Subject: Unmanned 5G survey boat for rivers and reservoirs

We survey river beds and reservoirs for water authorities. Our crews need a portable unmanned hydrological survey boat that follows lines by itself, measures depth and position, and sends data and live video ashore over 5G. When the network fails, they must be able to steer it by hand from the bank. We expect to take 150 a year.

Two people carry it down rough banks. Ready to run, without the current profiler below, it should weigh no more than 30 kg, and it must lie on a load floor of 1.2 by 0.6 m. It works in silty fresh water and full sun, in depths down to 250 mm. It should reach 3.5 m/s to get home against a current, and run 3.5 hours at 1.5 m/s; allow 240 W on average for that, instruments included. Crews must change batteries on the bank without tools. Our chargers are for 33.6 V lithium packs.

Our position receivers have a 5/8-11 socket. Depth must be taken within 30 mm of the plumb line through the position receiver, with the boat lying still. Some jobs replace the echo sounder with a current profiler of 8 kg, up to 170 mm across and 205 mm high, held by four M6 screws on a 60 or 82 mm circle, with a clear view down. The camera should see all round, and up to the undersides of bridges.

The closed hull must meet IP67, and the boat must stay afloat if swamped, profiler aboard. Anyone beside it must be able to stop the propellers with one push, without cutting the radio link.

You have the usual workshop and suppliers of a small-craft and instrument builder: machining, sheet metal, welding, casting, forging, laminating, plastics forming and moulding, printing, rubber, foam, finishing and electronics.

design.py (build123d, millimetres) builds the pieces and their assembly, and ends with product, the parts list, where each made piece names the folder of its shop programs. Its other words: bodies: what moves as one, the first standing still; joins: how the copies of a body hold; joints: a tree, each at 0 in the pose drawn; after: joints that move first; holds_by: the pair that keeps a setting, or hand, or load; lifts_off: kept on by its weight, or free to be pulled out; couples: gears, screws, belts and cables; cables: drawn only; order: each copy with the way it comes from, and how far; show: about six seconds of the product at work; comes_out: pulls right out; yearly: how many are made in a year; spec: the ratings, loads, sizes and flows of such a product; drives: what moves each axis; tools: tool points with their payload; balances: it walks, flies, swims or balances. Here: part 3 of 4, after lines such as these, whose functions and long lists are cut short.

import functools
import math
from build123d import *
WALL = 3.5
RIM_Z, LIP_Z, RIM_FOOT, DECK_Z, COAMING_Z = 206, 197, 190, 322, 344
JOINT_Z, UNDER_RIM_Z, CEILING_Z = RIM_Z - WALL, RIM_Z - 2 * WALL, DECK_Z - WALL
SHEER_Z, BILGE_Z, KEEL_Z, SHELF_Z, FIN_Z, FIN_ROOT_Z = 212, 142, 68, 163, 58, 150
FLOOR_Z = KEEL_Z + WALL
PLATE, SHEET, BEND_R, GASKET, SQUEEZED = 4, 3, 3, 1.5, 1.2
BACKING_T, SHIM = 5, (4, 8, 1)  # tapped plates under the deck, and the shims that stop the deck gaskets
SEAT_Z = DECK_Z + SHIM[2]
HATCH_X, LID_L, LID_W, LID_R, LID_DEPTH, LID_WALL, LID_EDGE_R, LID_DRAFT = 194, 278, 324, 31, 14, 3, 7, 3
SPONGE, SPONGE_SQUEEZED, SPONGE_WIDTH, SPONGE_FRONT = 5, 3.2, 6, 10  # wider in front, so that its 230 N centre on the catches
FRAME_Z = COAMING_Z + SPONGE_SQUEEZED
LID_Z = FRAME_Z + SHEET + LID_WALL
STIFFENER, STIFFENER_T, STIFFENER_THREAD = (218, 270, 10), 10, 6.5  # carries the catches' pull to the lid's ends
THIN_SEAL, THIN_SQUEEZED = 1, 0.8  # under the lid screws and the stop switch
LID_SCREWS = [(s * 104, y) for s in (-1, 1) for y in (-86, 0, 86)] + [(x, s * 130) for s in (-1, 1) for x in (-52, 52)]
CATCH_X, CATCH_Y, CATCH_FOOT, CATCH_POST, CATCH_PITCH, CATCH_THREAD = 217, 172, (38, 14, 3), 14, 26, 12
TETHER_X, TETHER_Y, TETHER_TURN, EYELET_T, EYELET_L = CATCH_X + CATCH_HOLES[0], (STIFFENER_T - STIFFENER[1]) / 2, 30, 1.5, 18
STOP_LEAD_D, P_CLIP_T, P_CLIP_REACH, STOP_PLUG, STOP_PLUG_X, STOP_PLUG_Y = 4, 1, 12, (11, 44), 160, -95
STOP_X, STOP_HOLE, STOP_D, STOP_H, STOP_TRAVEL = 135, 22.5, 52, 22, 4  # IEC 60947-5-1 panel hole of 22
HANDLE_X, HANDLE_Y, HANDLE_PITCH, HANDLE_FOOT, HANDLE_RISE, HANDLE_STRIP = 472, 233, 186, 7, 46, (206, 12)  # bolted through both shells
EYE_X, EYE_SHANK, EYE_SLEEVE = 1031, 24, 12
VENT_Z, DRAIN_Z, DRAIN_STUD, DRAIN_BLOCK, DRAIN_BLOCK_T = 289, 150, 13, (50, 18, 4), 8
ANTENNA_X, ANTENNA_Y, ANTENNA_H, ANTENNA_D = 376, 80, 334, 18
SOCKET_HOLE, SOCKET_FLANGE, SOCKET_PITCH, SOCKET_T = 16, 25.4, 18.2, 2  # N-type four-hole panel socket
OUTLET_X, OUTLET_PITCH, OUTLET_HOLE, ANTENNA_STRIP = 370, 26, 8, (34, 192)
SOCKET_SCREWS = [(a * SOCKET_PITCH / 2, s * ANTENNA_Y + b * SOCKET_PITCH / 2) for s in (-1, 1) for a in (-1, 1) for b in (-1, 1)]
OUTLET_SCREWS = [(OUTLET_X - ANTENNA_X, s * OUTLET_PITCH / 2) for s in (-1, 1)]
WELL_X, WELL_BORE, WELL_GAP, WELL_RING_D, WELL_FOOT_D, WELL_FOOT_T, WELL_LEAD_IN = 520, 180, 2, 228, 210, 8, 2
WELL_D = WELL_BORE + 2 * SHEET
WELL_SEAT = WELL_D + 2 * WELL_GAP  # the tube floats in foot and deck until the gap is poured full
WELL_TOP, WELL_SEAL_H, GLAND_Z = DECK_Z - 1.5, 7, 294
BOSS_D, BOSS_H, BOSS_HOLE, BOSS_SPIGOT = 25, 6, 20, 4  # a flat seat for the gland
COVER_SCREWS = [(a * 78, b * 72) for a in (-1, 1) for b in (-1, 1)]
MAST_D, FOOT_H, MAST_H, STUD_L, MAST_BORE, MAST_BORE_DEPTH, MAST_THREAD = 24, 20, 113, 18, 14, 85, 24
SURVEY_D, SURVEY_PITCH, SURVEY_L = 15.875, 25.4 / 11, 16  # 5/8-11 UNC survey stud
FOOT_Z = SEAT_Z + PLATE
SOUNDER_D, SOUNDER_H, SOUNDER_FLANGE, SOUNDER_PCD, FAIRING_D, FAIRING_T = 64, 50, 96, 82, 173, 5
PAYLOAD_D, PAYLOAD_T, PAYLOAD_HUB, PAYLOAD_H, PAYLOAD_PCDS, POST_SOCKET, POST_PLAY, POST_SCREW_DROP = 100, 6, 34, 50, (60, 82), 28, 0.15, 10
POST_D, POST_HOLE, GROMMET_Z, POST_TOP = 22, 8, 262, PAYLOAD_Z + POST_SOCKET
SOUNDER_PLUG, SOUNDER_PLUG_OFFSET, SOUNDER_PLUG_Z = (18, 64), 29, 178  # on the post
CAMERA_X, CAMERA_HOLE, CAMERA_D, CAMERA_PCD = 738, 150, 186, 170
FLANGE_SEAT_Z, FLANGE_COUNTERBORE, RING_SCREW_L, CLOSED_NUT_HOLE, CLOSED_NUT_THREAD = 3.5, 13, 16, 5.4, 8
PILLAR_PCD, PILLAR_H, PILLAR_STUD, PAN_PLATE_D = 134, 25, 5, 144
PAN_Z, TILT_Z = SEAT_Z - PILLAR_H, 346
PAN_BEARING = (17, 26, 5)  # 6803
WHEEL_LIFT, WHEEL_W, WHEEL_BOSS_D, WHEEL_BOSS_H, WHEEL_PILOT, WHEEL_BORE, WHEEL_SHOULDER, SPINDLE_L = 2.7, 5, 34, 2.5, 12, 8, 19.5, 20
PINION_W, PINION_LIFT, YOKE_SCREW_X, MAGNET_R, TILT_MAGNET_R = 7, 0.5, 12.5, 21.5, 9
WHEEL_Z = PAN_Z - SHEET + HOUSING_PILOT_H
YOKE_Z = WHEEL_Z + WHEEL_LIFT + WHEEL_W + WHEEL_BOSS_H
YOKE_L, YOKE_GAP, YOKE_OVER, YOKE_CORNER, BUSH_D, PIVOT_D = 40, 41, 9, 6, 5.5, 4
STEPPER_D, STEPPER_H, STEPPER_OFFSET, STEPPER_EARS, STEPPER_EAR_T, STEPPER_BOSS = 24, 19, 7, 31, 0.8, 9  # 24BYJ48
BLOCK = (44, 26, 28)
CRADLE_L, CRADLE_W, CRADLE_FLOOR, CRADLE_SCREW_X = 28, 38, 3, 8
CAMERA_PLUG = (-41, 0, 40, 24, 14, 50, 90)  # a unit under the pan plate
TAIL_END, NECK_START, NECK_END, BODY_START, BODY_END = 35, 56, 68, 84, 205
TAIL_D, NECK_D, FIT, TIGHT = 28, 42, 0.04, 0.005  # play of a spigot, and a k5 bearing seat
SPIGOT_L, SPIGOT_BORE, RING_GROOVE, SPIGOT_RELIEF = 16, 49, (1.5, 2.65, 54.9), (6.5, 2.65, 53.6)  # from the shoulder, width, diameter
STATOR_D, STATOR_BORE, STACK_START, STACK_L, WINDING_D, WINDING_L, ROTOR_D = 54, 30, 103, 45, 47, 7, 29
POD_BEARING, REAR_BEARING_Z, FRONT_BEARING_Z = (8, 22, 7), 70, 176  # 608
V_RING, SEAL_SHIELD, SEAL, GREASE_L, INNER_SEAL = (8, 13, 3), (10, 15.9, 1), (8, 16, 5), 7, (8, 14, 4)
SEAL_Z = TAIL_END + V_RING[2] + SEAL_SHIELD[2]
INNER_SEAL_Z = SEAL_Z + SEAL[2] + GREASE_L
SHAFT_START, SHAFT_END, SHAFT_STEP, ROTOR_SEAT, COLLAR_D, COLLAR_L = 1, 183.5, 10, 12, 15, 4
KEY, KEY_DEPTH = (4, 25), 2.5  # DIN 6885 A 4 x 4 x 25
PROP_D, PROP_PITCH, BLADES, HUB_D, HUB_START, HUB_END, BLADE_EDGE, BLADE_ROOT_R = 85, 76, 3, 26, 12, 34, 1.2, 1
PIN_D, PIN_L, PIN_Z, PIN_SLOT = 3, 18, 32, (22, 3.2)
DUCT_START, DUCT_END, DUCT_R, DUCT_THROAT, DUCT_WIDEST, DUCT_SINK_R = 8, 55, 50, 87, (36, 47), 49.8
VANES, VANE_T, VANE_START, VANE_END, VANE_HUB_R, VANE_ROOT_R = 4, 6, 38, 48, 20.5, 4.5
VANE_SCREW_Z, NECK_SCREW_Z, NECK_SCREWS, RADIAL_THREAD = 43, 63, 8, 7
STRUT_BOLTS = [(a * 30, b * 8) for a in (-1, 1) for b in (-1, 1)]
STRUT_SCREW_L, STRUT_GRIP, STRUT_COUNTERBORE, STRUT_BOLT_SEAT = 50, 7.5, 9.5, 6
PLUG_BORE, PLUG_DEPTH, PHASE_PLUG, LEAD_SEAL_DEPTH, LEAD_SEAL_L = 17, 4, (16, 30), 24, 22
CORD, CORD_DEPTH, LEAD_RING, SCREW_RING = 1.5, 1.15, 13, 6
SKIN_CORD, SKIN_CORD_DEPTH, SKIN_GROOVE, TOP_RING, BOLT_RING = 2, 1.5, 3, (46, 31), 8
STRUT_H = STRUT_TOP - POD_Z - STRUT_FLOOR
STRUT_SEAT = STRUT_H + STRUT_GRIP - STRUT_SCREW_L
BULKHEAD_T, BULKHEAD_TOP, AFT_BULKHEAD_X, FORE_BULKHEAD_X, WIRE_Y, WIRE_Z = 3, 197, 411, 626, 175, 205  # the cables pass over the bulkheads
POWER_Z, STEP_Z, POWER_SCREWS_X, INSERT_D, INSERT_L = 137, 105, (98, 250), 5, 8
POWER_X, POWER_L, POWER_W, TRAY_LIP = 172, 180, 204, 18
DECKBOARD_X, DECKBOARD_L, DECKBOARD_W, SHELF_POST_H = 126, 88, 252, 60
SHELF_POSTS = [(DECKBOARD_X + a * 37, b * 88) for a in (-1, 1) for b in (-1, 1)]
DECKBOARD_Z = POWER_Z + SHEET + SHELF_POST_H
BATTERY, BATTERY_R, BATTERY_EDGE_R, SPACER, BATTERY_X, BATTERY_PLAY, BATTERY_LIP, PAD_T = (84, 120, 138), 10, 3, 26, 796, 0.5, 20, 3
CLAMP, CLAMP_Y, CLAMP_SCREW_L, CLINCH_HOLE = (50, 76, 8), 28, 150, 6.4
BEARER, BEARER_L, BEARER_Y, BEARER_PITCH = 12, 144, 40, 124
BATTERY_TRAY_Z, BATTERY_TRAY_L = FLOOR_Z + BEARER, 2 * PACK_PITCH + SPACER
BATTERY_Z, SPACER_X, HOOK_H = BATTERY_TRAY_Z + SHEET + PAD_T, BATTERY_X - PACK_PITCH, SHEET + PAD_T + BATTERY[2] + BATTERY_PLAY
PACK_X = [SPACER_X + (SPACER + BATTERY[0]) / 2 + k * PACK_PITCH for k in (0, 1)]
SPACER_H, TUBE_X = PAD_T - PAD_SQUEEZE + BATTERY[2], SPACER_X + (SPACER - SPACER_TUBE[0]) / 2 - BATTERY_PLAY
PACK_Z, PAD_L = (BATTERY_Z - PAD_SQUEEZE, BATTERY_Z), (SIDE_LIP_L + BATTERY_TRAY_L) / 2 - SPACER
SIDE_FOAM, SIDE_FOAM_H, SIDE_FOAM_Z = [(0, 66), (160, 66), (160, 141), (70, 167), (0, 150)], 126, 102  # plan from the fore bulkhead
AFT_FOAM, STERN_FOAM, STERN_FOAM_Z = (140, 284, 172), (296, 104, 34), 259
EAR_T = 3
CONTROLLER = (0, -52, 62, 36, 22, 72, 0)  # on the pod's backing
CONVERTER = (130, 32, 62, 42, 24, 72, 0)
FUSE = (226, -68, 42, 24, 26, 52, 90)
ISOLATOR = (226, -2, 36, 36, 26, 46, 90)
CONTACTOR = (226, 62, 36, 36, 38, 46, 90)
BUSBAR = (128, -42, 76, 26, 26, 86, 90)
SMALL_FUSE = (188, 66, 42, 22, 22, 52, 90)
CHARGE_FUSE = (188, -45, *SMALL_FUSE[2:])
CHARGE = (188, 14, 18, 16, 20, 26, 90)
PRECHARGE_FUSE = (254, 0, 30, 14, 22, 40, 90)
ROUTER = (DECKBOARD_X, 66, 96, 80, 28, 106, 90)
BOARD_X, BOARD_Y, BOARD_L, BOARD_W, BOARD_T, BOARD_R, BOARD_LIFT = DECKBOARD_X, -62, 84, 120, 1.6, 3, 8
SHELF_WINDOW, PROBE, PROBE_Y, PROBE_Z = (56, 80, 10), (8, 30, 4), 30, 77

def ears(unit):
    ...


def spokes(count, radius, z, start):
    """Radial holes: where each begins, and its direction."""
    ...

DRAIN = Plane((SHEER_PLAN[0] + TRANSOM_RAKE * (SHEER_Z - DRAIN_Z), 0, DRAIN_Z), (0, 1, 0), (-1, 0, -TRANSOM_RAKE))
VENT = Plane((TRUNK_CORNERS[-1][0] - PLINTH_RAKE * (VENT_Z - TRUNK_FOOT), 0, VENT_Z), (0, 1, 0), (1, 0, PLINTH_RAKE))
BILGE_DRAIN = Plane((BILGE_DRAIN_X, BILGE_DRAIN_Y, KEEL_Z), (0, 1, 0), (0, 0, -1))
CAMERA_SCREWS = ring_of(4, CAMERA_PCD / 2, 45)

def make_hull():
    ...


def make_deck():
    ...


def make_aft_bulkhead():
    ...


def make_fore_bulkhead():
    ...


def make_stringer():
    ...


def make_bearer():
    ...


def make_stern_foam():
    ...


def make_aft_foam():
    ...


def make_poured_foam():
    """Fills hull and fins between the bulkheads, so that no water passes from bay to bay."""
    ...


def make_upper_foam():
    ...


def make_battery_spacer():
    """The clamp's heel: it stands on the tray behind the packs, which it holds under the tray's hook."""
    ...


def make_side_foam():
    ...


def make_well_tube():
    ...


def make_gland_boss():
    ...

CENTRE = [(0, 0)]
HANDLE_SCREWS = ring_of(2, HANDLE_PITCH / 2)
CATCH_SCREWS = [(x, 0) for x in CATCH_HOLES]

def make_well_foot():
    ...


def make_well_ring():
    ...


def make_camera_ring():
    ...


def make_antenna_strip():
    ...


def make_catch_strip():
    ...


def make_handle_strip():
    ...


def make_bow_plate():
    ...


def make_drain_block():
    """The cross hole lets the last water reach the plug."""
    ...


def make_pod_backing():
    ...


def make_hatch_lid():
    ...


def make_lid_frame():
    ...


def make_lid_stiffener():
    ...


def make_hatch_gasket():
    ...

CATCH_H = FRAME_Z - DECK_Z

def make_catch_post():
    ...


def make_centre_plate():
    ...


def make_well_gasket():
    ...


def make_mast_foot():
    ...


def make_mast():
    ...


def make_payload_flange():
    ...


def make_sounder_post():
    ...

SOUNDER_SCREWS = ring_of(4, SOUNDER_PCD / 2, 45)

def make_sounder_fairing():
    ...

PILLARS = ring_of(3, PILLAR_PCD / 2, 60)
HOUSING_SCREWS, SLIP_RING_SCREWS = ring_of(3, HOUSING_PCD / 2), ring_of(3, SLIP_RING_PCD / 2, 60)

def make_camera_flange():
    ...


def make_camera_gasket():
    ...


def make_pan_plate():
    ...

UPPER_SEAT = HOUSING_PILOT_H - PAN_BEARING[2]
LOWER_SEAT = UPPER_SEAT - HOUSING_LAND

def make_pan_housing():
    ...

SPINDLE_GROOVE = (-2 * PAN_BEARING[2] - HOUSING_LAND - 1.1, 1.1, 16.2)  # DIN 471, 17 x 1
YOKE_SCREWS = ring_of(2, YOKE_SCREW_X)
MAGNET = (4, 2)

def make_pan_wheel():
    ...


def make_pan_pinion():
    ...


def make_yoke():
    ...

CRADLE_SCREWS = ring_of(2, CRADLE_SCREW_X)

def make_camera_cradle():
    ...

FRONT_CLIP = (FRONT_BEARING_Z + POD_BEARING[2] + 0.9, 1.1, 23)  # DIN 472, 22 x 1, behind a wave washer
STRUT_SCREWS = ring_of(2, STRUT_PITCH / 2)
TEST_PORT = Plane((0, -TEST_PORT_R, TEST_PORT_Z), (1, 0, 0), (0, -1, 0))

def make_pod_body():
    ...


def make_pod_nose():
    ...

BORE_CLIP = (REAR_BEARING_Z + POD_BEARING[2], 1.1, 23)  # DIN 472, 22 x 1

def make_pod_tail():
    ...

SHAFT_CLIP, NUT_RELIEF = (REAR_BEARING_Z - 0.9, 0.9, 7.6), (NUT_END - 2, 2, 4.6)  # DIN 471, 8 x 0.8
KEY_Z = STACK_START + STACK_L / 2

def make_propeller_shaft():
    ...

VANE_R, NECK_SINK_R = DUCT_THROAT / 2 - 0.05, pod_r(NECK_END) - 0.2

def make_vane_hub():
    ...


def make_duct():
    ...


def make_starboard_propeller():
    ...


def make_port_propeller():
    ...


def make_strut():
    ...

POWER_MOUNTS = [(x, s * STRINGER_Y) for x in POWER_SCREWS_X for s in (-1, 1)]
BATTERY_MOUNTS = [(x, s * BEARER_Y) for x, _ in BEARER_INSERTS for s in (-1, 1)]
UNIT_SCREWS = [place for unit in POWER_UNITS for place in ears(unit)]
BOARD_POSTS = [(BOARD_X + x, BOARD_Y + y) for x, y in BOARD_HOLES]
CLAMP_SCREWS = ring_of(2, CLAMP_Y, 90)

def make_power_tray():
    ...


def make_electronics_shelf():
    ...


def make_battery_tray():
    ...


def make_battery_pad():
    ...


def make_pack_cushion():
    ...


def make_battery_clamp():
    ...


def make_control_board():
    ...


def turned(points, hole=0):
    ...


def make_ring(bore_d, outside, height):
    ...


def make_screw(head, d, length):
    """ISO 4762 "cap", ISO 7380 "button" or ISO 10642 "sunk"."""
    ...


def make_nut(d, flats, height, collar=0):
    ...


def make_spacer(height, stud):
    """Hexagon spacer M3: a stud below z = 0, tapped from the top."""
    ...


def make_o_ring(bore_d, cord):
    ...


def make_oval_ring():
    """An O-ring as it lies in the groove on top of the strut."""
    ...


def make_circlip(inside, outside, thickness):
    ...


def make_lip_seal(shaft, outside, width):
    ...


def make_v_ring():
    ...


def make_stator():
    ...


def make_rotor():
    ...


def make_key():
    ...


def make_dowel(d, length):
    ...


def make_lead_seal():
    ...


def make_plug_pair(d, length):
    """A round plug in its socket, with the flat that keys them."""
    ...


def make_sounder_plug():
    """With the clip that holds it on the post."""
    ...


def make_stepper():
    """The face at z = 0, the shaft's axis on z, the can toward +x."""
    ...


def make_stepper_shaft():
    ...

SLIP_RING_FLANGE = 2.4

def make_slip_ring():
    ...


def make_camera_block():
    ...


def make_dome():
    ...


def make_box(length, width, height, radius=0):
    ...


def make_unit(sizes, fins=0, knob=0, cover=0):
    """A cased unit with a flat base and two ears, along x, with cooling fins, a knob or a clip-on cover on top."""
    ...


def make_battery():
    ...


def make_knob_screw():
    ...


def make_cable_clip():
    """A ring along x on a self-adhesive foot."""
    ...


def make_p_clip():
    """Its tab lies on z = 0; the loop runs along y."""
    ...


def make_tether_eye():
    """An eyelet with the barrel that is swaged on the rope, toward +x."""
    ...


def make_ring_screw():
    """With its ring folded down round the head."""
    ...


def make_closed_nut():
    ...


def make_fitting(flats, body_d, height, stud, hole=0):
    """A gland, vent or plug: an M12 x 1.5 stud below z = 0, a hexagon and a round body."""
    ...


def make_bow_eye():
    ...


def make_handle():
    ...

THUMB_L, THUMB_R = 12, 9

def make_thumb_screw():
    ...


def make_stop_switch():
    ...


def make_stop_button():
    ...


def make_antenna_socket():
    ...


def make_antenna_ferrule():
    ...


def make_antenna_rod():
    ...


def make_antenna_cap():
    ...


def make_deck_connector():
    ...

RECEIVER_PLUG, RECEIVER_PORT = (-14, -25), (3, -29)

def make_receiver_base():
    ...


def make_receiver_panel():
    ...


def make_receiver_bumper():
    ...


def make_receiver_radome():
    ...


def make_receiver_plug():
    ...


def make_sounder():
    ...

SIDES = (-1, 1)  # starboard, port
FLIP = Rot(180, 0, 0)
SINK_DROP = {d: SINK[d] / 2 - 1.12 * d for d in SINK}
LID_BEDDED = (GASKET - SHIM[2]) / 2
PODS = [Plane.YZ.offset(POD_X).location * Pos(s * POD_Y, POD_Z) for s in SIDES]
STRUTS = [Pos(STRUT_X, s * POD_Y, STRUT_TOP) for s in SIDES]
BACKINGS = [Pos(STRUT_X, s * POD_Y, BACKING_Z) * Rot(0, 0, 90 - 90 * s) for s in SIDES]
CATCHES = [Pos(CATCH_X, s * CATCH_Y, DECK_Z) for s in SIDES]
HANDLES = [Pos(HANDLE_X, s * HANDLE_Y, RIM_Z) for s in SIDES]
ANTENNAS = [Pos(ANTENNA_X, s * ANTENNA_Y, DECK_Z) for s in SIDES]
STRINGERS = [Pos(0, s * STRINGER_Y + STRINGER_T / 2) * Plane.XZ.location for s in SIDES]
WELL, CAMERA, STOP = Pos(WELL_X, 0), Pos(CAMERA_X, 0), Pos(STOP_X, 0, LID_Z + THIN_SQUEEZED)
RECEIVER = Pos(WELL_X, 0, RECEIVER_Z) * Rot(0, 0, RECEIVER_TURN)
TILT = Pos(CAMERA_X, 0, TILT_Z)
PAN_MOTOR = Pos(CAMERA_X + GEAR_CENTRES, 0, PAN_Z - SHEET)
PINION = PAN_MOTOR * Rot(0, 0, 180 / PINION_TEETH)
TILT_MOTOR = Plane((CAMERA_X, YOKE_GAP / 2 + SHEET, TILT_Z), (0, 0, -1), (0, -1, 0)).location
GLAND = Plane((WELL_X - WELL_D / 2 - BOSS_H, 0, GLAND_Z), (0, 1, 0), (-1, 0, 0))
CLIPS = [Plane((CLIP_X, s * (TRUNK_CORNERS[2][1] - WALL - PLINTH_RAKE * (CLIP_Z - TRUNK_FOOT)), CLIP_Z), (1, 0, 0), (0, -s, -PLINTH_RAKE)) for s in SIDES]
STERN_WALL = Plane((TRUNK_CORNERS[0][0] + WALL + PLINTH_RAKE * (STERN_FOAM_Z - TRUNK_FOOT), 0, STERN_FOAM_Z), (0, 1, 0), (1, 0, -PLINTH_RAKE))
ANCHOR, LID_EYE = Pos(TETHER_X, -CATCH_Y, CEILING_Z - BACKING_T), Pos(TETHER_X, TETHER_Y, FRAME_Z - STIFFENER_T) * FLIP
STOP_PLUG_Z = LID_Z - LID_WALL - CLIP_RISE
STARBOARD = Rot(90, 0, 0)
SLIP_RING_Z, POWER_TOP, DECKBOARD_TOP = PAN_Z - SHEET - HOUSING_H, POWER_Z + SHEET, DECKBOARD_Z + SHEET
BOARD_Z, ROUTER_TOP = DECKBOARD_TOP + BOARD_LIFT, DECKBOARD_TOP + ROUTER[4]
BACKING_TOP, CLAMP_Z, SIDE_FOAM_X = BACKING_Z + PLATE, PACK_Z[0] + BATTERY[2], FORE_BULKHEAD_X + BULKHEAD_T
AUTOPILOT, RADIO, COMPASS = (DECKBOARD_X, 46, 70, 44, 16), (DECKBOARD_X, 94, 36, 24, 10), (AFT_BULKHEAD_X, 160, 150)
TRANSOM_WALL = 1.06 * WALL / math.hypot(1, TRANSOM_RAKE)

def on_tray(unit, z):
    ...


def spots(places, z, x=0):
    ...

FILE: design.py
def radial(count, radius, z, start):
    return [Plane(at, z_dir=along).location * FLIP * Pos(0, 0, -SINK_DROP[3]) for at, along in spokes(count, radius, z, start)]


if __name__ == "__main__":
    m3x4, m3x6, m3x8, m3x10, m3x12 = [make_screw("button", 3, length) for length in (4, 6, 8, 10, 12)]
    m4x8, m4x12, m4x14 = make_screw("button", 4, 8), make_screw("button", 4, 12), make_screw("cap", 4, 14)
    m3x8_sunk, m3x12_sunk, m4x10_sunk, m5x30_sunk = [make_screw("sunk", *size) for size in ((3, 8), (3, 12), (4, 10), (5, 30))]
    m5x8, m5x20, m5x50 = make_screw("button", 5, 8), make_screw("cap", 5, 20), make_screw("cap", 5, STRUT_SCREW_L)
    m5_washer, m6_washer, m6_nut, sealing_washer = make_ring(5.3, 10, 1), make_ring(6.4, 12, 1.6), make_nut(6, 10, 5.2, 1.8), make_ring(12, 18, GASKET)
    inner_608, outer_608, inner_6803, outer_6803 = make_ring(8, 12.5, 7), make_ring(13.1, 22, 7), make_ring(17, 19.9, 5), make_ring(20.4, 26, 5)
    stringer, side_foam, insert, backing = make_stringer(), make_side_foam(), turned([(INSERT_D / 2, -INSERT_L), (INSERT_D / 2, 0)], 4), make_pod_backing()
    catch_strip, handle_strip, catch_post, handle, thumb_screw = make_catch_strip(), make_handle_strip(), make_catch_post(), make_handle(), make_thumb_screw()
    jack, ferrule, rod, cap = make_antenna_socket(), make_antenna_ferrule(), make_antenna_rod(), make_antenna_cap()
    pod_body, nose, tail, shaft, vane_hub, duct, strut = make_pod_body(), make_pod_nose(), make_pod_tail(), make_propeller_shaft(), make_vane_hub(), make_duct(), make_strut()
    stator, rotor, key, pin, o_ring, lip_seal, lead_seal = make_stator(), make_rotor(), make_key(), make_dowel(PIN_D, PIN_L), make_o_ring(54, 2), make_lip_seal(*SEAL), make_lead_seal()
    v_ring, seal_shield, inner_seal, port_washer, bolt_ring = make_v_ring(), make_ring(*SEAL_SHIELD), make_lip_seal(*INNER_SEAL), make_ring(5, 10, THIN_SEAL), make_o_ring(BOLT_RING, SKIN_CORD)
    drain_plug, drain_block, tether_eye, ring_screw, closed_nut = make_fitting(17, 14, 8, DRAIN_STUD), make_drain_block(), make_tether_eye(), make_ring_screw(), make_closed_nut()
    wave_washer, bore_clip, shaft_clip = make_ring(17.5, 21.5, 1), make_circlip(19, BORE_CLIP[2], 1), make_circlip(SHAFT_CLIP[2], 11, 0.8)
    oval_ring, lead_ring, screw_ring, phase_plug = make_oval_ring(), make_o_ring(LEAD_RING, CORD), make_o_ring(SCREW_RING, CORD), make_plug_pair(*PHASE_PLUG)
    controller, well_seal, probe = make_unit(CONTROLLER, fins=6), make_ring(WELL_D, WELL_SEAT, WELL_SEAL_H), make_box(*PROBE, 2)
    knob_screw, clinch_nut = make_knob_screw(), turned([(CLINCH_HOLE / 2, -0.9), (CLINCH_HOLE / 2, 0), (4.35, 0), (4.35, 2)], 5)
    stepper, stepper_shaft, magnet, hall, cushion = make_stepper(), make_stepper_shaft(), make_ring(0, *MAGNET), make_box(4, 3, 1.5), make_pack_cushion()
    lid_washer, shim, clip = make_ring(3, 6, THIN_SEAL), make_ring(*SHIM), make_cable_clip()
    bearer, upper_foam, battery = make_bearer(), make_upper_foam(), make_battery()
    pillar, shelf_post, board_post = make_spacer(PILLAR_H, PILLAR_STUD), make_spacer(SHELF_POST_H, PILLAR_STUD), make_spacer(BOARD_LIFT, PILLAR_STUD)
    assembly = Compound(children=[
        Location() * make_hull(),  # Hull-1
        Location() * make_deck(),  # Deck-1
        Plane.YZ.offset(AFT_BULKHEAD_X).location * make_aft_bulkhead(),  # Aft bulkhead-1
        Plane.YZ.offset(FORE_BULKHEAD_X).location * make_fore_bulkhead(),  # Fore bulkhead-1
        *[place * stringer for place in STRINGERS],  # Stringer
        *[Pos(BATTERY_X, s * BEARER_Y, FLOOR_Z + BEARER / 2) * bearer for s in SIDES],  # Bearer
        *[spot * insert for spot in spots(POWER_MOUNTS, POWER_Z) + spots(BATTERY_MOUNTS, BATTERY_TRAY_Z, BATTERY_X)],  # Insert
        Pos(AFT_BULKHEAD_X - AFT_FOAM[0] / 2, 0, STEP_Z + AFT_FOAM[2] / 2) * make_aft_foam(),  # Aft foam-1
        STERN_WALL.offset(STERN_FOAM[2] / 2).location * make_stern_foam(),  # Stern foam-1
        Location() * make_poured_foam(),  # Poured foam-1

        *[Pos(SIDE_FOAM_X, 0, SIDE_FOAM_Z + SIDE_FOAM_H / 2) * Rot(90 - 90 * s, 0, 0) * side_foam for s in SIDES],  # Side foam
        *[WELL * Rot(0, 0, 90 - 90 * s) * upper_foam for s in SIDES],  # Upper foam
        *[Pos(x, PROBE_Y, PROBE_Z) * Rot(0, turn, 0) * probe for x, turn in ((AFT_BULKHEAD_X, -90), (SIDE_FOAM_X, 90))],  # Leak probe
        WELL * Pos(0, 0, FLOOR_Z) * make_well_foot(),  # Well foot-1
        WELL * Pos(0, 0, FLOOR_Z) * make_well_tube(),  # Well tube-1
        WELL * Pos(0, 0, CEILING_Z - BACKING_T) * make_well_ring(),  # Well ring-1
        *[WELL * Pos(0, 0, z) * well_seal for z in (FLOOR_Z, WELL_TOP - WELL_SEAL_H)],  # Well seal
        GLAND.location * Pos(0, 0, -BOSS_H) * make_gland_boss(),  # Gland boss-1
        GLAND.location * Pos(0, 0, SQUEEZED) * make_fitting(15, 16.8, 22, 8, 6),  # Well gland-1
        *[plane.location * Pos(0, 0, SQUEEZED) * drain_plug for plane in (DRAIN, BILGE_DRAIN)],  # Drain plug
        *[plane.location * Pos(0, 0, -wall - DRAIN_BLOCK_T) * drain_block for plane, wall in ((DRAIN, TRANSOM_WALL), (BILGE_DRAIN, WALL))],  # Drain block
        VENT.location * Pos(0, 0, SQUEEZED) * make_fitting(17, 19, 30, 11),  # Breather vent-1
        *[plane.location * sealing_washer for plane in (DRAIN, VENT, GLAND, BILGE_DRAIN)],  # Sealing washer
        VENT.location * Pos(0, 0, -WALL) * FLIP * make_nut(12, 17, 4),  # Fitting nut-1
        Pos(EYE_X, 0, RIM_Z) * make_bow_eye(),  # Bow eye-1
        Pos(EYE_X, 0, UNDER_RIM_Z) * make_ring(6.4, EYE_SLEEVE, 2 * WALL),  # Eye sleeve-1
        Pos(EYE_X, 0, UNDER_RIM_Z - BACKING_T) * make_bow_plate(),  # Bow plate-1
        Pos(EYE_X, 0, UNDER_RIM_Z - BACKING_T) * FLIP * m6_washer,  # Eye washer-1
        Pos(EYE_X, 0, UNDER_RIM_Z - BACKING_T - 1.6) * FLIP * m6_nut,  # Eye nut-1
        *[place * Pos(0, 0, -2 * WALL - BACKING_T) * handle_strip for place in HANDLES],  # Handle strip
        *[place * handle for place in HANDLES],  # Handle
        *[place * spot * m5_washer for place in HANDLES for spot in spots(HANDLE_SCREWS, HANDLE_FOOT)],  # Handle washer
        *[place * spot * m5x20 for place in HANDLES for spot in spots(HANDLE_SCREWS, HANDLE_FOOT + 1)],  # Handle screw
        *[place * Pos(0, 0, -WALL - BACKING_T) * catch_strip for place in CATCHES],  # Catch strip
        *[place * catch_post for place in CATCHES],  # Catch post
        *[place * spot * m4x12 for place in CATCHES for spot in spots(CATCH_SCREWS[1:], CATCH_FOOT[2])],  # Catch screw
        CATCHES[1] * Pos(*CATCH_SCREWS[0]) * m4x8,  # Strip screw-1
        CATCHES[0] * Pos(*CATCH_SCREWS[0]) * make_screw("button", 4, 20),  # Tether bolt-1
        *[place * tether_eye for place in (ANCHOR * Rot(0, 0, TETHER_TURN) * FLIP, LID_EYE)],  # Tether eye
        ANCHOR * Rot(0, 0, 90) * FLIP * Pos(0, 0, EYELET_T) * make_p_clip(),  # Stop lead clip-1
        ANCHOR * FLIP * Pos(0, 0, EYELET_T + P_CLIP_T) * make_nut(4, 7, 3.2, 1.8),  # Tether nut-1
        LID_EYE * Pos(0, 0, EYELET_T) * m4x8,  # Tether screw-1
        *[plane.location * clip for plane in CLIPS],  # Cable clip
        Pos(STOP_PLUG_X + STOP_PLUG[1] / 4, STOP_PLUG_Y, LID_Z - LID_WALL) * FLIP * clip,  # Cable clip-3
        Pos(STOP_PLUG_X, STOP_PLUG_Y, STOP_PLUG_Z) * Rot(0, 90, 0) * make_plug_pair(*STOP_PLUG),  # Stop plug-1
        *[place * Pos(0, 0, CATCH_H + SHEET) * thumb_screw for place in CATCHES],  # Thumb screw
        Pos(HATCH_X, 0, LID_Z) * make_hatch_lid(),  # Hatch lid-1
        Pos(HATCH_X, 0, FRAME_Z) * make_lid_frame(),  # Lid frame-1
        Pos(HATCH_X, 0, FRAME_Z - STIFFENER_T) * make_lid_stiffener(),  # Lid stiffener-1
        Pos(HATCH_X, 0, FRAME_Z - SPONGE + LID_BEDDED) * make_hatch_gasket(),  # Hatch gasket-1
        *[spot * m3x12 for spot in spots(LID_SCREWS, LID_Z + THIN_SQUEEZED, HATCH_X)],  # Lid screw
        *[spot * lid_washer for spot in spots(LID_SCREWS, LID_Z + THIN_SQUEEZED - THIN_SEAL, HATCH_X)],  # Lid washer
        STOP * Pos(0, 0, -THIN_SEAL) * make_ring(22, 30, THIN_SEAL),  # Stop seal-1
        STOP * make_stop_switch(),  # Stop switch-1
        Pos(STOP_X, 0, LID_Z - LID_WALL) * FLIP * make_nut(22, 27, 4),  # Stop nut-1
        STOP * make_stop_button(),  # Stop button-1
        Pos(ANTENNA_X, 0, CEILING_Z - BACKING_T) * make_antenna_strip(),  # Antenna strip-1
        *[place * jack for place in ANTENNAS],  # Antenna socket
        *[spot * m3x10 for spot in spots(SOCKET_SCREWS, DECK_Z + SOCKET_T, ANTENNA_X)],  # Socket screw
        *[place * ferrule for place in ANTENNAS],  # Antenna ferrule
        *[place * rod for place in ANTENNAS],  # Antenna rod
        *[place * cap for place in ANTENNAS],  # Antenna cap
        Pos(OUTLET_X, 0, DECK_Z) * make_deck_connector(),  # Deck connector-1
        *[spot * m3x10 for spot in spots(OUTLET_SCREWS, DECK_Z + 3, ANTENNA_X)],  # Connector screw
        WELL * Pos(0, 0, DECK_Z) * make_well_gasket(),  # Well gasket-1
        *[spot * shim for spot in spots(COVER_SCREWS, DECK_Z, WELL_X) + spots(CAMERA_SCREWS, DECK_Z, CAMERA_X)],  # Gasket stop
        WELL * Pos(0, 0, SEAT_Z) * make_centre_plate(),  # Centre plate-1
        *[spot * m4x14 for spot in spots(COVER_SCREWS, FOOT_Z, WELL_X)],  # Plate screw
        WELL * Pos(0, 0, FOOT_Z) * make_mast_foot(),  # Mast foot-1
        WELL * Pos(0, 0, FOOT_Z + FOOT_H) * make_mast(),  # Mast-1
        RECEIVER * make_receiver_base(),  # Receiver base-1
        RECEIVER * make_receiver_panel(),  # Receiver panel-1
        RECEIVER * make_receiver_bumper(),  # Receiver bumper-1
        RECEIVER * make_receiver_radome(),  # Receiver radome-1
        RECEIVER * Pos(*RECEIVER_PLUG) * make_receiver_plug(),  # Receiver plug-1
        RECEIVER * Pos(*RECEIVER_PORT) * turned([(3, -9), (4, -8), (4, -2), (5, -2), (5, 0)]),  # Receiver port-1
        WELL * Pos(0, 0, SEAT_Z) * make_payload_flange(),  # Payload flange-1
        WELL * Pos(0, 0, KEEL_Z + SOUNDER_H) * make_sounder_post(),  # Sounder post-1
        WELL * Pos(0, PAYLOAD_HUB / 2 - SINK_DROP[5], POST_TOP - POST_SCREW_DROP) * Rot(-90, 0, 0) * m5x30_sunk,  # Post screw-1
        Plane((WELL_X - POST_D / 2, 0, GROMMET_Z), z_dir=(-1, 0, 0)).location * turned([(POST_HOLE / 2 + 0.15, -4), (POST_HOLE / 2 + 0.15, 0), (6, 0), (6, 2)], 5),  # Post grommet-1
        WELL * Pos(0, 0, SOUNDER_PLUG_Z) * make_sounder_plug(),  # Sounder plug-1
        WELL * Pos(0, 0, KEEL_Z) * make_sounder(),  # Sounder-1
        WELL * Pos(0, 0, KEEL_Z) * make_sounder_fairing(),  # Sounder fairing-1
        *[spot * FLIP * m4x10_sunk for spot in spots(SOUNDER_SCREWS, KEEL_Z + SINK_DROP[4], WELL_X)],  # Fairing screw
        CAMERA * Pos(0, 0, CEILING_Z - SHEET) * make_camera_ring(),  # Camera ring-1
        *[spot * FLIP * closed_nut for spot in spots(CAMERA_SCREWS, CEILING_Z - SHEET, CAMERA_X)],  # Closed nut
        CAMERA * Pos(0, 0, DECK_Z) * make_camera_gasket(),  # Camera gasket-1
        CAMERA * Pos(0, 0, SEAT_Z) * make_camera_flange(),  # Camera flange-1
        CAMERA * Pos(0, 0, SEAT_Z) * make_dome(),  # Dome window-1
        *[spot * ring_screw for spot in spots(CAMERA_SCREWS, SEAT_Z + FLANGE_SEAT_Z, CAMERA_X)],  # Flange screw
        *[spot * FLIP * pillar for spot in spots(PILLARS, SEAT_Z, CAMERA_X)],  # Camera pillar
        *[spot * FLIP * m3x8 for spot in spots(PILLARS, PAN_Z - SHEET, CAMERA_X)],  # Pillar screw
        CAMERA * Pos(0, 0, PAN_Z - SHEET) * make_pan_plate(),  # Pan plate-1
        CAMERA * on_tray(CAMERA_PLUG, PAN_Z - SHEET) * FLIP * make_unit(CAMERA_PLUG),  # Camera plug-1
        *[spot * FLIP * m3x6 for spot in spots(ears(CAMERA_PLUG), PAN_Z - SHEET - EAR_T, CAMERA_X)],  # Camera plug screw
        CAMERA * Pos(0, 0, PAN_Z - SHEET) * make_pan_housing(),  # Pan housing-1
        *[spot * m3x8 for spot in spots(HOUSING_SCREWS, PAN_Z, CAMERA_X)],  # Housing screw, thread lock
        *[CAMERA * Pos(0, 0, PAN_Z - SHEET + z) * outer_6803 for z in (UPPER_SEAT, LOWER_SEAT - PAN_BEARING[2])],  # Pan bearing outer
        *[CAMERA * Pos(0, 0, PAN_Z - SHEET + z) * inner_6803 for z in (UPPER_SEAT, LOWER_SEAT - PAN_BEARING[2])],  # Pan bearing inner
        CAMERA * Pos(0, 0, WHEEL_Z) * make_pan_wheel(),  # Pan wheel-1
        CAMERA * Pos(0, 0, WHEEL_Z + SPINDLE_GROOVE[0] + 0.1) * make_circlip(SPINDLE_GROOVE[2], 19.8, 1),  # Pan circlip-1
        CAMERA * Pos(0, 0, SLIP_RING_Z) * make_slip_ring(),  # Slip ring-1
        CAMERA * Pos(0, 0, SLIP_RING_Z - 10) * make_ring(0, 7.8, 19),  # Slip ring rotor-1
        *[spot * FLIP * m3x8 for spot in spots(SLIP_RING_SCREWS, SLIP_RING_Z - SLIP_RING_FLANGE, CAMERA_X)],  # Slip ring screw
        PAN_MOTOR * stepper,  # Pan motor-1
        PINION * stepper_shaft,  # Pan motor shaft-1
        PINION * Pos(0, 0, SHEET + PINION_LIFT) * make_pan_pinion(),  # Pan pinion-1
        *[PAN_MOTOR * Pos(STEPPER_OFFSET, s * STEPPER_EARS / 2, -STEPPER_EAR_T) * FLIP * m3x4 for s in SIDES],  # Pan motor screw
        CAMERA * Pos(0, MAGNET_R, PAN_Z) * hall,  # Pan home switch-1
        CAMERA * Pos(0, MAGNET_R, WHEEL_Z + WHEEL_LIFT) * magnet,  # Pan magnet-1
        CAMERA * Pos(0, 0, YOKE_Z) * make_yoke(),  # Yoke-1
        *[spot * m3x8 for spot in spots(YOKE_SCREWS, YOKE_Z + SHEET, CAMERA_X)],  # Yoke screw
        TILT_MOTOR * stepper,  # Tilt motor-1
        TILT_MOTOR * stepper_shaft,  # Tilt motor shaft-1
        *[TILT_MOTOR * Pos(STEPPER_OFFSET, s * STEPPER_EARS / 2, -STEPPER_EAR_T) * FLIP * m3x4 for s in SIDES],  # Tilt motor screw
        TILT * STARBOARD * Pos(0, 0, YOKE_GAP / 2) * turned([(4.75, -0.75), (4.75, 0), ((BUSH_D + FIT) / 2, 0), ((BUSH_D + FIT) / 2, 3.25)], PIVOT_D + 0.06),  # Tilt bush-1
        TILT * STARBOARD * Pos(0, 0, BLOCK[1] / 2 + 0.5) * make_dowel(PIVOT_D, 10),  # Tilt pin-1
        TILT * STARBOARD * Pos(0, -TILT_MAGNET_R, YOKE_GAP / 2 + SHEET) * hall,  # Tilt home switch-1
        TILT * STARBOARD * Pos(0, -TILT_MAGNET_R, CRADLE_W / 2 - MAGNET[1]) * magnet,  # Tilt magnet-1
        TILT * make_camera_cradle(),  # Camera cradle-1
        TILT * make_camera_block(),  # Camera-1
        *[TILT * spot * FLIP * m3x8 for spot in spots(CRADLE_SCREWS, -BLOCK[2] / 2 - CRADLE_FLOOR)],  # Camera screw
        *[pod * pod_body for pod in PODS],  # Pod body
        *[pod * nose for pod in PODS],  # Pod nose
        *[pod * tail for pod in PODS],  # Pod tail
        *[pod * Pos(0, 0, face + way * (RING_GROOVE[0] + RING_GROOVE[1] / 2)) * o_ring for face, way in ((BODY_START, 1), (BODY_END, -1)) for pod in PODS],  # Pod O-ring
        *[pod * Pos(0, 0, STACK_START) * stator for pod in PODS],  # Stator
        *[pod * Pos(0, 0, STACK_START) * rotor for pod in PODS],  # Rotor
        *[pod * shaft for pod in PODS],  # Propeller shaft
        *[pod * Pos(0, ROTOR_SEAT / 2 - KEY_DEPTH, KEY_Z) * key for pod in PODS],  # Rotor key
        *[pod * Pos(0, 0, z) * outer_608 for z in (REAR_BEARING_Z, FRONT_BEARING_Z) for pod in PODS],  # Shaft bearing outer
        *[pod * Pos(0, 0, z) * inner_608 for z in (REAR_BEARING_Z, FRONT_BEARING_Z) for pod in PODS],  # Shaft bearing inner
        *[pod * Pos(0, 0, FRONT_CLIP[0] - 0.9) * wave_washer for pod in PODS],  # Wave washer
        *[pod * Pos(0, 0, z) * bore_clip for z in (BORE_CLIP[0], FRONT_CLIP[0] + 0.1) for pod in PODS],  # Bore circlip
        *[pod * Pos(0, 0, SHAFT_CLIP[0] + 0.1) * shaft_clip for pod in PODS],  # Shaft circlip
        *[pod * Pos(0, 0, INNER_SEAL_Z) * inner_seal for pod in PODS],  # Inner lip seal
        *[pod * Pos(0, 0, SEAL_Z) * lip_seal for pod in PODS],  # Lip seal
        *[pod * Pos(0, 0, SEAL_Z - SEAL_SHIELD[2]) * seal_shield for pod in PODS],  # Seal shield
        *[pod * Pos(0, 0, TAIL_END) * v_ring for pod in PODS],  # V-ring
        *[pod * TEST_PORT.location * port_washer for pod in PODS],  # Test port washer
        *[pod * TEST_PORT.location * Pos(0, 0, THIN_SQUEEZED) * m5x8 for pod in PODS],  # Test port screw
        *[pod * vane_hub for pod in PODS],  # Vane hub
        *[pod * spot * m3x12_sunk for pod in PODS for spot in radial(NECK_SCREWS, NECK_SINK_R, NECK_SCREW_Z, 180 / NECK_SCREWS)],  # Hub screw
        *[pod * duct for pod in PODS],  # Duct
        *[pod * spot * m3x12_sunk for pod in PODS for spot in radial(VANES, DUCT_SINK_R, VANE_SCREW_Z, 45)],  # Duct screw
        PODS[0] * make_starboard_propeller(),  # Starboard propeller-1
        PODS[1] * make_port_propeller(),  # Port propeller-1
        *[pod * Pos(0, PIN_L / 2, PIN_Z) * STARBOARD * pin for pod in PODS],  # Drive pin
        *[pod * Pos(0, 0, HUB_START) * FLIP * m6_washer for pod in PODS],  # Propeller washer
        *[pod * Pos(0, 0, HUB_START - 1.6) * FLIP * m6_nut for pod in PODS],  # Propeller nut
        *[place * strut for place in STRUTS],  # Strut
        *[place * Pos(0, 0, CORD_DEPTH / 2 - STRUT_H) * lead_ring for place in STRUTS],  # Lead O-ring
        *[place * spot * screw_ring for place in STRUTS for spot in spots(STRUT_SCREWS, CORD_DEPTH / 2 - STRUT_H)],  # Foot O-ring
        *[place * spot * m5x50 for place in STRUTS for spot in spots(STRUT_SCREWS, -STRUT_SEAT)],  # Strut screw
        *[place * Pos(0, 0, -LEAD_SEAL_DEPTH - LEAD_SEAL_L) * lead_seal for place in STRUTS],  # Lead seal
        *[place * Pos(0, 0, -PLUG_DEPTH) * phase_plug for place in STRUTS],  # Phase plug
        *[place * Pos(0, 0, -SKIN_CORD_DEPTH / 2) * oval_ring for place in STRUTS],  # Strut O-ring
        *[place * backing for place in BACKINGS],  # Pod backing
        *[place * spot * bolt_ring for place in BACKINGS for spot in spots(STRUT_BOLTS, SKIN_CORD_DEPTH / 2)],  # Backing O-ring
        *[place * spot * FLIP * m5x20 for place in STRUTS for spot in spots(STRUT_BOLTS, -STRUT_BOLT_SEAT)],  # Pod screw
        Pos(POWER_X, 0, POWER_Z) * make_power_tray(),  # Power tray-1
        Pos(BATTERY_X, 0, BATTERY_TRAY_Z) * make_battery_tray(),  # Battery tray-1
        *[spot * m4x8 for spot in spots(POWER_MOUNTS, POWER_TOP)],  # Tray screw
        *[spot * m4x10_sunk for spot in spots(BATTERY_MOUNTS, BATTERY_TRAY_Z + SHEET - SINK_DROP[4], BATTERY_X)],  # Bearer screw
        Pos(BATTERY_X, 0, BATTERY_TRAY_Z + SHEET) * make_battery_pad(),  # Battery pad-1
        *[Pos(x, 0, z) * battery for x, z in zip(PACK_X, PACK_Z)],  # Battery
        *[Pos(x + BATTERY[0] / 2, 0, z + BATTERY[2] / 2) * Rot(0, 90, 0) * cushion for x, z in zip(PACK_X, PACK_Z)],  # Pack cushion
        Pos(TUBE_X, 0, BATTERY_TRAY_Z + SHEET) * make_battery_spacer(),  # Battery spacer-1
        Pos(SPACER_X, 0, CLAMP_Z) * make_battery_clamp(),  # Battery clamp-1
        *[spot * knob_screw for spot in spots(CLAMP_SCREWS, CLAMP_Z + SHEET, SPACER_X)],  # Knob screw
        *[spot * FLIP * clinch_nut for spot in spots(CLAMP_SCREWS, BATTERY_TRAY_Z, SPACER_X)],  # Tray nut
        *[place * on_tray(CONTROLLER, PLATE) * controller for place in BACKINGS],  # Speed controller
        *[place * spot * m3x8 for place in BACKINGS for spot in spots(ears(CONTROLLER), PLATE + EAR_T)],  # Controller screw
        on_tray(CONVERTER, POWER_TOP) * make_unit(CONVERTER, fins=8),  # Converter-1
        on_tray(FUSE, POWER_TOP) * make_unit(FUSE, cover=6),  # Main fuse-1
        on_tray(SMALL_FUSE, POWER_TOP) * make_unit(SMALL_FUSE, cover=6),  # Small fuse-1
        on_tray(CHARGE_FUSE, POWER_TOP) * make_unit(CHARGE_FUSE, cover=6),  # Charge fuse-1
        on_tray(PRECHARGE_FUSE, POWER_TOP) * make_unit(PRECHARGE_FUSE, cover=6),  # Precharge fuse-1
        on_tray(CHARGE, POWER_TOP) * make_unit(CHARGE),  # Charging socket-1
        on_tray(ISOLATOR, POWER_TOP) * make_unit(ISOLATOR, knob=20),  # Main switch-1
        on_tray(CONTACTOR, POWER_TOP) * make_unit(CONTACTOR, cover=6),  # Contactor-1
        on_tray(BUSBAR, POWER_TOP) * make_unit(BUSBAR, cover=6),  # Terminal block-1
        *[spot * m3x6 for spot in spots(UNIT_SCREWS, POWER_TOP + EAR_T)],  # Unit screw
        *[spot * shelf_post for spot in spots(SHELF_POSTS, POWER_TOP)],  # Shelf post
        Pos(DECKBOARD_X, 0, DECKBOARD_Z) * make_electronics_shelf(),  # Electronics shelf-1
        *[spot * m3x8_sunk for spot in spots(SHELF_POSTS, DECKBOARD_TOP - SINK_DROP[3])],  # Shelf screw
        *[spot * board_post for spot in spots(BOARD_POSTS, DECKBOARD_TOP)],  # Board post
        Pos(BOARD_X, BOARD_Y, BOARD_Z) * make_control_board(),  # Control board-1
        *[spot * m3x6 for spot in spots(BOARD_POSTS, BOARD_Z + BOARD_T)],  # Board screw
        on_tray(ROUTER, DECKBOARD_TOP) * make_unit(ROUTER),  # Router-1
        *[spot * m3x6 for spot in spots(ears(ROUTER), DECKBOARD_TOP + EAR_T)],  # Router screw
        Pos(*AUTOPILOT[:2], ROUTER_TOP) * make_box(*AUTOPILOT[2:], 6),  # Autopilot-1
        Pos(*RADIO[:2], ROUTER_TOP) * make_box(*RADIO[2:], 2),  # Control receiver-1
        Pos(*COMPASS) * Rot(0, -90, 0) * make_box(26, 26, 8, 4),  # Compass-1
    ])

# ================================================================ product
def copies(name, last, first=1, step=1):
    return [f"{name}-{k}" for k in range(first, last + 1, step)]


def made(material, finish, *names):
    return {name: {"folder": name.lower().replace(" ", "_"), "material": material, "finish": finish} for name in names}


def bought(what, *names, **more):
    return {name: {"bought": what, **more} for name in names}


def thread(male, d, pitch, start, end):
    return {"male": male, "d": d, "pitch": pitch, "from": list(start), "to": list(end)}


def along_z(male, d, pitch, z0, z1, places=CENTRE):
    return [thread(male, d, pitch, (x, y, z0), (x, y, z1)) for x, y in places]


def put(*names, way=(0, 0, 1), travel=60, **more):
    return {"put": list(names), "from": list(way), "travel": travel, **more}


def first(name):
    return {"put": [name]}


def poured(name):
    return {"put": [name], "in_place": "poured"}


def group(name, *steps):
    return {"group": name, "steps": list(steps)}


UP, DOWN, AFT, FORE, PORT, STBD = (0, 0, 1), (0, 0, -1), (-1, 0, 0), (1, 0, 0), (0, 1, 0), (0, -1, 0)
ORANGE, BRONZE, BLACK_METAL, STAINLESS = "#f26a0c plastic", "#57502f anodised aluminium", "#16171a paint", "stainless steel"
MOTOR = "frameless brushless motor kit 54 x 45, sensorless, 33.6 V 900 W, 1.2 N m rated, 1.6 N m peak, 5300 rpm"
STEPPER = "geared stepper motor 24BYJ48, 12 V, 1:32, 0.03 N m"
GNSS = "GNSS RTK survey receiver 12 V 4 W with its plug, 5/8-11 socket"
AERIAL = "glass-fibre rod antenna 18 x 325 with N plug, 0.7 to 3.8 GHz"
STOP_UNIT = "latching mushroom stop switch 22 mm, IP67, normally closed, 24 V 3 A"
SLIP_RING = "capsule slip ring 22 mm, 12 ways, 2 A, for 100 Mbit Ethernet"
N_THREAD = (SOCKET_HOLE, 25.4 / 24)

pieces = {
    **made("ASA", ORANGE, "Hull", "Deck"),
    **made("ASA", "#141416 plastic", "Hatch lid", "Camera cradle"),
    **made("ABS", "light grey plastic", "Aft bulkhead", "Fore bulkhead", "Stringer", "Bearer", "Well tube", "Well foot", "Gland boss"),
    **made("foam", "#e8e2c8 plastic", "Aft foam", "Stern foam", "Side foam", "Upper foam"),  # closed-cell EVA of 35 g a litre
    **made("foam", "black rubber", "Hatch gasket", "Well gasket", "Camera gasket", "Battery pad", "Pack cushion"),  # closed-cell EPDM sponge, ASTM D1056 2A1
    **made("acetal (POM)", "black plastic", "Sounder fairing"),
    **made("brass C360", "brass", "Pan pinion"),
    **made("aluminium 5052-H32", "aluminium", "Well ring", "Camera ring", "Antenna strip", "Catch strip", "Handle strip", "Drain block", "Pan plate", "Power tray", "Battery tray", "Battery clamp", "Electronics shelf", "Lid stiffener"),
    **made("aluminium 5052-H32", BLACK_METAL, "Centre plate", "Lid frame"),
    **made("aluminium 5052-H32", "black anodised aluminium", "Yoke"),
    **made("aluminium 6061-T6", BLACK_METAL, "Catch post", "Mast", "Camera flange"),
    **made("aluminium 6061-T6", "aluminium", "Mast foot", "Payload flange", "Sounder post", "Pan housing", "Pan wheel", "Pod backing"),
    **made("aluminium 6061-T6", BRONZE, "Pod body", "Pod nose", "Pod tail", "Vane hub", "Duct", "Strut"),
    **made("aluminium 6063-T6", "aluminium", "Battery spacer"),
    **made("aluminium A356", "#22221e paint", "Starboard propeller", "Port propeller"),
    **made("stainless steel 316", STAINLESS, "Propeller shaft", "Bow plate"),
    **made("FR4", "green plastic", "Control board"),
    # Screws are A4. Those that pass through the deck into open threads carry a full nylon patch, which locks and seals them;
    # so do the pod screws and the camera screws, which pass through ASA and go in dry: liquid lock would crack the hull and the cradle.
    # The others in the pods and the camera go in with medium thread lock, as do the mast foot and the sounder, and the pods' caps with a weak one
    **bought("ISO7380 M3x4", "Pan motor screw", "Tilt motor screw", finish=STAINLESS),
    **bought("ISO7380 M3x6", "Unit screw", "Board screw", "Router screw", "Camera plug screw", finish=STAINLESS),
    **bought("ISO7380 M3x8", "Pillar screw", "Housing screw, thread lock", "Slip ring screw", "Yoke screw", "Camera screw", "Controller screw", finish=STAINLESS),
    **bought("ISO7380 M3x12", "Lid screw", finish=STAINLESS),
    **bought("ISO7380 M3x10", "Socket screw", "Connector screw", finish=STAINLESS),
    **bought("ISO10642 M3x8", "Shelf screw", finish=STAINLESS),
    **bought("ISO10642 M3x12", "Hub screw", finish=STAINLESS),
    **bought("ISO10642 M3x12", "Duct screw", finish="black stainless steel"),
    **bought("ISO7380 M4x8", "Tray screw", "Strip screw", "Tether screw", finish=STAINLESS),
    **bought("ISO7380 M4x20", "Tether bolt", finish=STAINLESS),
    **bought("ISO10511 M4", "Tether nut", finish=STAINLESS),
    **bought("ISO7380 M4x12", "Catch screw", finish=STAINLESS),
    **bought("ISO4762 M4x14", "Plate screw", finish=STAINLESS),
    **bought("ISO10642 M4x10", "Bearer screw", "Fairing screw", finish=STAINLESS),
    **bought("ISO10642 M5x30", "Post screw", finish=STAINLESS),
    **bought("ISO7380 M5x8", "Test port screw", finish=STAINLESS),
    **bought("ISO4762 M5x20", "Pod screw", finish=STAINLESS),  # from outside, into blind holes; 2.5 N m puts 4 MPa on the skin
    **bought("ISO4762 M5x20", "Handle screw", finish=STAINLESS),
    **bought("ISO7089 M5", "Handle washer", finish=STAINLESS),
    **bought("ISO4762 M5x50", "Strut screw", finish=STAINLESS),
    **bought("ISO7089 M6", "Eye washer", "Propeller washer", finish=STAINLESS),
    **bought("ISO7040 M6", "Eye nut", "Propeller nut", finish=STAINLESS),  # the propeller seats on its pin: 1 N m
    **bought("ISO2338 3x18", "Drive pin", finish=STAINLESS),
    **bought("ISO2338 4x10", "Tilt pin", finish=STAINLESS),
    **bought("INSERT M4x8", "Insert"),
    **bought("CLINCH M5", "Tray nut", finish=STAINLESS),
    **bought("closed-end self-clinching nut M4", "Closed nut", finish=STAINLESS, material="stainless steel 303", threads=along_z(False, 4, 0.7, -0.9, CLOSED_NUT_THREAD)),
    **bought("thumb screw with folding D-ring M4 x 16, head 12, A4", "Flange screw", finish="black stainless steel", material="stainless steel 316", threads=along_z(True, 4, 0.7, 0, -RING_SCREW_L)),
    # The ball bearings are stainless 2RS types, greased for life
    **bought("BEARING 608", "Shaft bearing inner", "Shaft bearing outer", finish=STAINLESS),
    **bought("BEARING 6803", "Pan bearing inner", "Pan bearing outer", finish=STAINLESS),
    **bought("ORING 54x2", "Pod O-ring", material="rubber NBR"),
    **bought("ORING 13x1.5", "Lead O-ring", material="rubber NBR"),
    **bought("ORING 6x1.5", "Foot O-ring", material="rubber NBR"),
    **bought("ORING 8x2", "Backing O-ring", material="rubber NBR"),
    **bought("O-ring 38 x 2, NBR", "Strut O-ring", finish="black rubber", material="rubber NBR"),
    **bought("two-part PU pouring resin for closed-cell buoyancy foam, 40 g a litre", "Poured foam", finish="#e8e2c8 plastic", material="foam", grams=300),
    **bought("two-part methacrylate potting resin, non-sag", "Well seal", finish="light grey plastic", material="acrylic"),
    **bought("spacer sleeve 6.4 x 12 x 7, A4", "Eye sleeve", finish=STAINLESS, material="stainless steel 316"),
    **bought("MAGNET 4x2", "Pan magnet", "Tilt magnet"),
    **bought("GLAND M12", "Well gland"),
    **bought("lock nut M12 x 1.5, thin", "Fitting nut", finish="nickel", material="brass C360", threads=along_z(False, 12, 1.5, 0, 4)),
    **bought("shim washer DIN 988, 4 x 8 x 1", "Gasket stop", finish=STAINLESS, material="stainless steel 316"),
    **bought("self-adhesive cable clip, 11 mm", "Cable clip", finish="black plastic", material="PA6"),
    **bought("P-clip for a cable of 4, M4", "Stop lead clip", finish=STAINLESS, material="stainless steel 316"),
    **bought("coated wire-rope lanyard 1.5 x 250 with two M4 eyelets, A4, 700 N", "Tether eye", finish=STAINLESS, material="stainless steel 316"),
    **bought("push-in grommet 8 x 5", "Post grommet", finish="black rubber", material="rubber EPDM"),
    **bought("sealing washer 12 x 18 x 1.5", "Sealing washer", finish="black rubber", material="rubber EPDM"),
    **bought("sealing washer 3 x 6 x 1", "Lid washer", finish="black rubber", material="rubber EPDM"),
    **bought("sealing washer 5 x 10 x 1", "Test port washer", finish="black rubber", material="rubber NBR"),
    **bought("panel seal 22 x 30 x 1", "Stop seal", finish="black rubber", material="rubber EPDM"),
    **bought("drain plug M12 x 1.5", "Drain plug", finish="black plastic", material="PA6", grams=4, threads=along_z(True, 12, 1.5, 0, -11)),
    **bought("membrane breather vent M12 x 1.5, IP68", "Breather vent", finish=STAINLESS, material="stainless steel 316", grams=24, threads=along_z(True, 12, 1.5, 0, -11)),
    **bought("eye bolt M6, A4", "Bow eye", finish=STAINLESS, material="stainless steel 316", threads=along_z(True, 6, 1, 0, -EYE_SHANK)),
    **bought("kayak carrying handle with end fittings and shock cord", "Handle", finish="#1a1a1a plastic", material="PA6", grams=70),
    **bought("knurled thumb screw M5 x 12, head 18, with lanyard, A4", "Thumb screw", finish=STAINLESS, material="stainless steel 316", threads=along_z(True, 5, 0.8, 0, -THUMB_L)),
    **bought("hexagon spacer M3 x 25, male-female", "Camera pillar", finish="nickel", material="brass C360", threads=along_z(True, 3, 0.5, 0, -PILLAR_STUD) + along_z(False, 3, 0.5, PILLAR_H, PILLAR_H - 8)),
    **bought("hexagon spacer M3 x 60, male-female", "Shelf post", finish="nickel", material="brass C360", threads=along_z(True, 3, 0.5, 0, -PILLAR_STUD) + along_z(False, 3, 0.5, SHELF_POST_H, SHELF_POST_H - 8)),
    **bought("hexagon spacer M3 x 8, male-female", "Board post", finish="nickel", material="brass C360", threads=along_z(True, 3, 0.5, 0, -PILLAR_STUD) + along_z(False, 3, 0.5, BOARD_LIFT, 1)),
    **bought("circlip DIN 472, 22 x 1", "Bore circlip", finish=STAINLESS, material="stainless spring steel 301", flexible=True),
    **bought("circlip DIN 471, 8 x 0.8", "Shaft circlip", finish=STAINLESS, material="stainless spring steel 301", flexible=True),
    **bought("circlip DIN 471, 17 x 1", "Pan circlip", finish=STAINLESS, material="stainless spring steel 301", flexible=True),
    **bought("wave spring washer for a 608 bearing, 21.5 x 17.5, free height 1.8", "Wave washer", finish=STAINLESS, material="stainless spring steel 301", grams=0.3, flexible=True),
    **bought("parallel key DIN 6885 A 4 x 4 x 25", "Rotor key", finish=STAINLESS, material="stainless steel 316"),
    **bought("rotary shaft lip seal 8 x 16 x 5, NBR", "Lip seal", finish="black rubber", material="rubber NBR"),
    **bought("rotary shaft lip seal 8 x 14 x 4, NBR", "Inner lip seal", finish="black rubber", material="rubber NBR"),
    **bought("V-ring shaft seal VA-8, NBR", "V-ring", finish="black rubber", material="rubber NBR"),
    **bought("shim washer DIN 988, 10 x 16 x 1", "Seal shield", finish=STAINLESS, material="stainless spring steel 301"),
    **bought("three-hole cable grommet 13 x 22", "Lead seal", finish="black rubber", material="rubber NBR"),
    **bought("flanged plain bush 4 x 5.5 x 4", "Tilt bush", finish="dark grey plastic", material="acetal (POM)"),
    **bought(MOTOR, "Stator", finish="copper", material="electrical steel M270-35A", grams=470),
    **bought(MOTOR, "Rotor", finish="steel", material="steel C45", grams=180),
    **bought(STEPPER, "Pan motor", "Tilt motor", finish="zinc steel", grams=28),
    **bought(STEPPER, "Pan motor shaft", "Tilt motor shaft", finish="brass", grams=2),
    **bought(SLIP_RING, "Slip ring", finish="black plastic", grams=20),
    **bought(SLIP_RING, "Slip ring rotor", finish="black plastic", grams=3),
    **bought("Hall home switch DRV5023FA, 5 V, 3.5 mT", "Pan home switch", "Tilt home switch", finish="black plastic", grams=0.2),
    **bought("network zoom camera block, 4 x, 1080p, 12 V 3 W", "Camera", finish="black plastic", grams=55, threads=along_z(False, 3, 0.5, -BLOCK[2] / 2, 7 - BLOCK[2] / 2, CRADLE_SCREWS)),
    **bought("smoked camera dome, 4 inch", "Dome window", finish="#17131c clear", material="acrylic"),
    **bought(STOP_UNIT, "Stop switch", finish="black plastic", grams=45, threads=along_z(True, 22, 1, 0, -16)),
    **bought("panel nut M22 x 1", "Stop nut", finish="nickel", material="brass C360", threads=along_z(False, 22, 1, 0, 4)),
    **bought(STOP_UNIT, "Stop button", finish="#d8261c plastic", grams=18),
    **bought("N-type flange socket, 50 ohm, with its seal", "Antenna socket", finish="nickel", material="brass C360", grams=35, threads=along_z(True, *N_THREAD, 10, 19)),
    **bought(AERIAL, "Antenna ferrule", finish="chrome", grams=60, threads=along_z(False, *N_THREAD, 10, 19)),
    **bought(AERIAL, "Antenna rod", finish="#0c0c0c plastic", grams=55),
    **bought(AERIAL, "Antenna cap", finish="chrome", grams=8),
    **bought("right-angle deck connector, 5 poles, IP68, with its seal", "Deck connector", finish="black plastic", material="PA6", grams=9),
    **bought(GNSS, "Receiver base", finish="#4a4446 paint", grams=640, threads=along_z(False, SURVEY_D, SURVEY_PITCH, 0, SURVEY_L + 4)),
    **bought(GNSS, "Receiver panel", finish="#0c0c0c plastic", grams=10),
    **bought(GNSS, "Receiver bumper", finish="#2a2d30 plastic", grams=150),
    **bought(GNSS, "Receiver radome", finish="#e6e4d6 plastic", grams=190),
    **bought(GNSS, "Receiver plug", finish="chrome", grams=10),
    **bought(GNSS, "Receiver port", finish="chrome", grams=3),
    **bought("single-beam echo sounder 200 kHz, 12 V 3 W, IP68", "Sounder", finish="black plastic", grams=450, threads=along_z(True, 16, 2, SOUNDER_H, SOUNDER_H + STUD_L) + along_z(False, 4, 0.7, FAIRING_T, 2 * FAIRING_T, SOUNDER_SCREWS)),
    **bought("lithium-ion battery pack 8S, 29.6 V 20 Ah, 590 Wh, in a sealed case, with protection board, thermistor and 50 A fuse, XT90 socket and lifting loop", "Battery", finish="#23407a plastic", grams=2700),
    **bought("star knob screw M5 x 150, A4", "Knob screw", finish="black plastic", material="stainless steel 316", grams=28, threads=along_z(True, 5, 0.8, 25 - CLAMP_SCREW_L, -CLAMP_SCREW_L)),
    **bought("keyed three-pole motor plug and socket MT60, 60 A", "Phase plug", finish="#d8b020 plastic", material="PA6", grams=11),
    **bought("latching plug and socket, 24 poles, keyed, 3 A", "Camera plug", finish="black plastic", material="PA6", grams=16),
    **bought("in-line plug and socket, 6 poles, IP68, wired after threading, with pipe clip", "Sounder plug", finish="black plastic", material="PA6", grams=26),
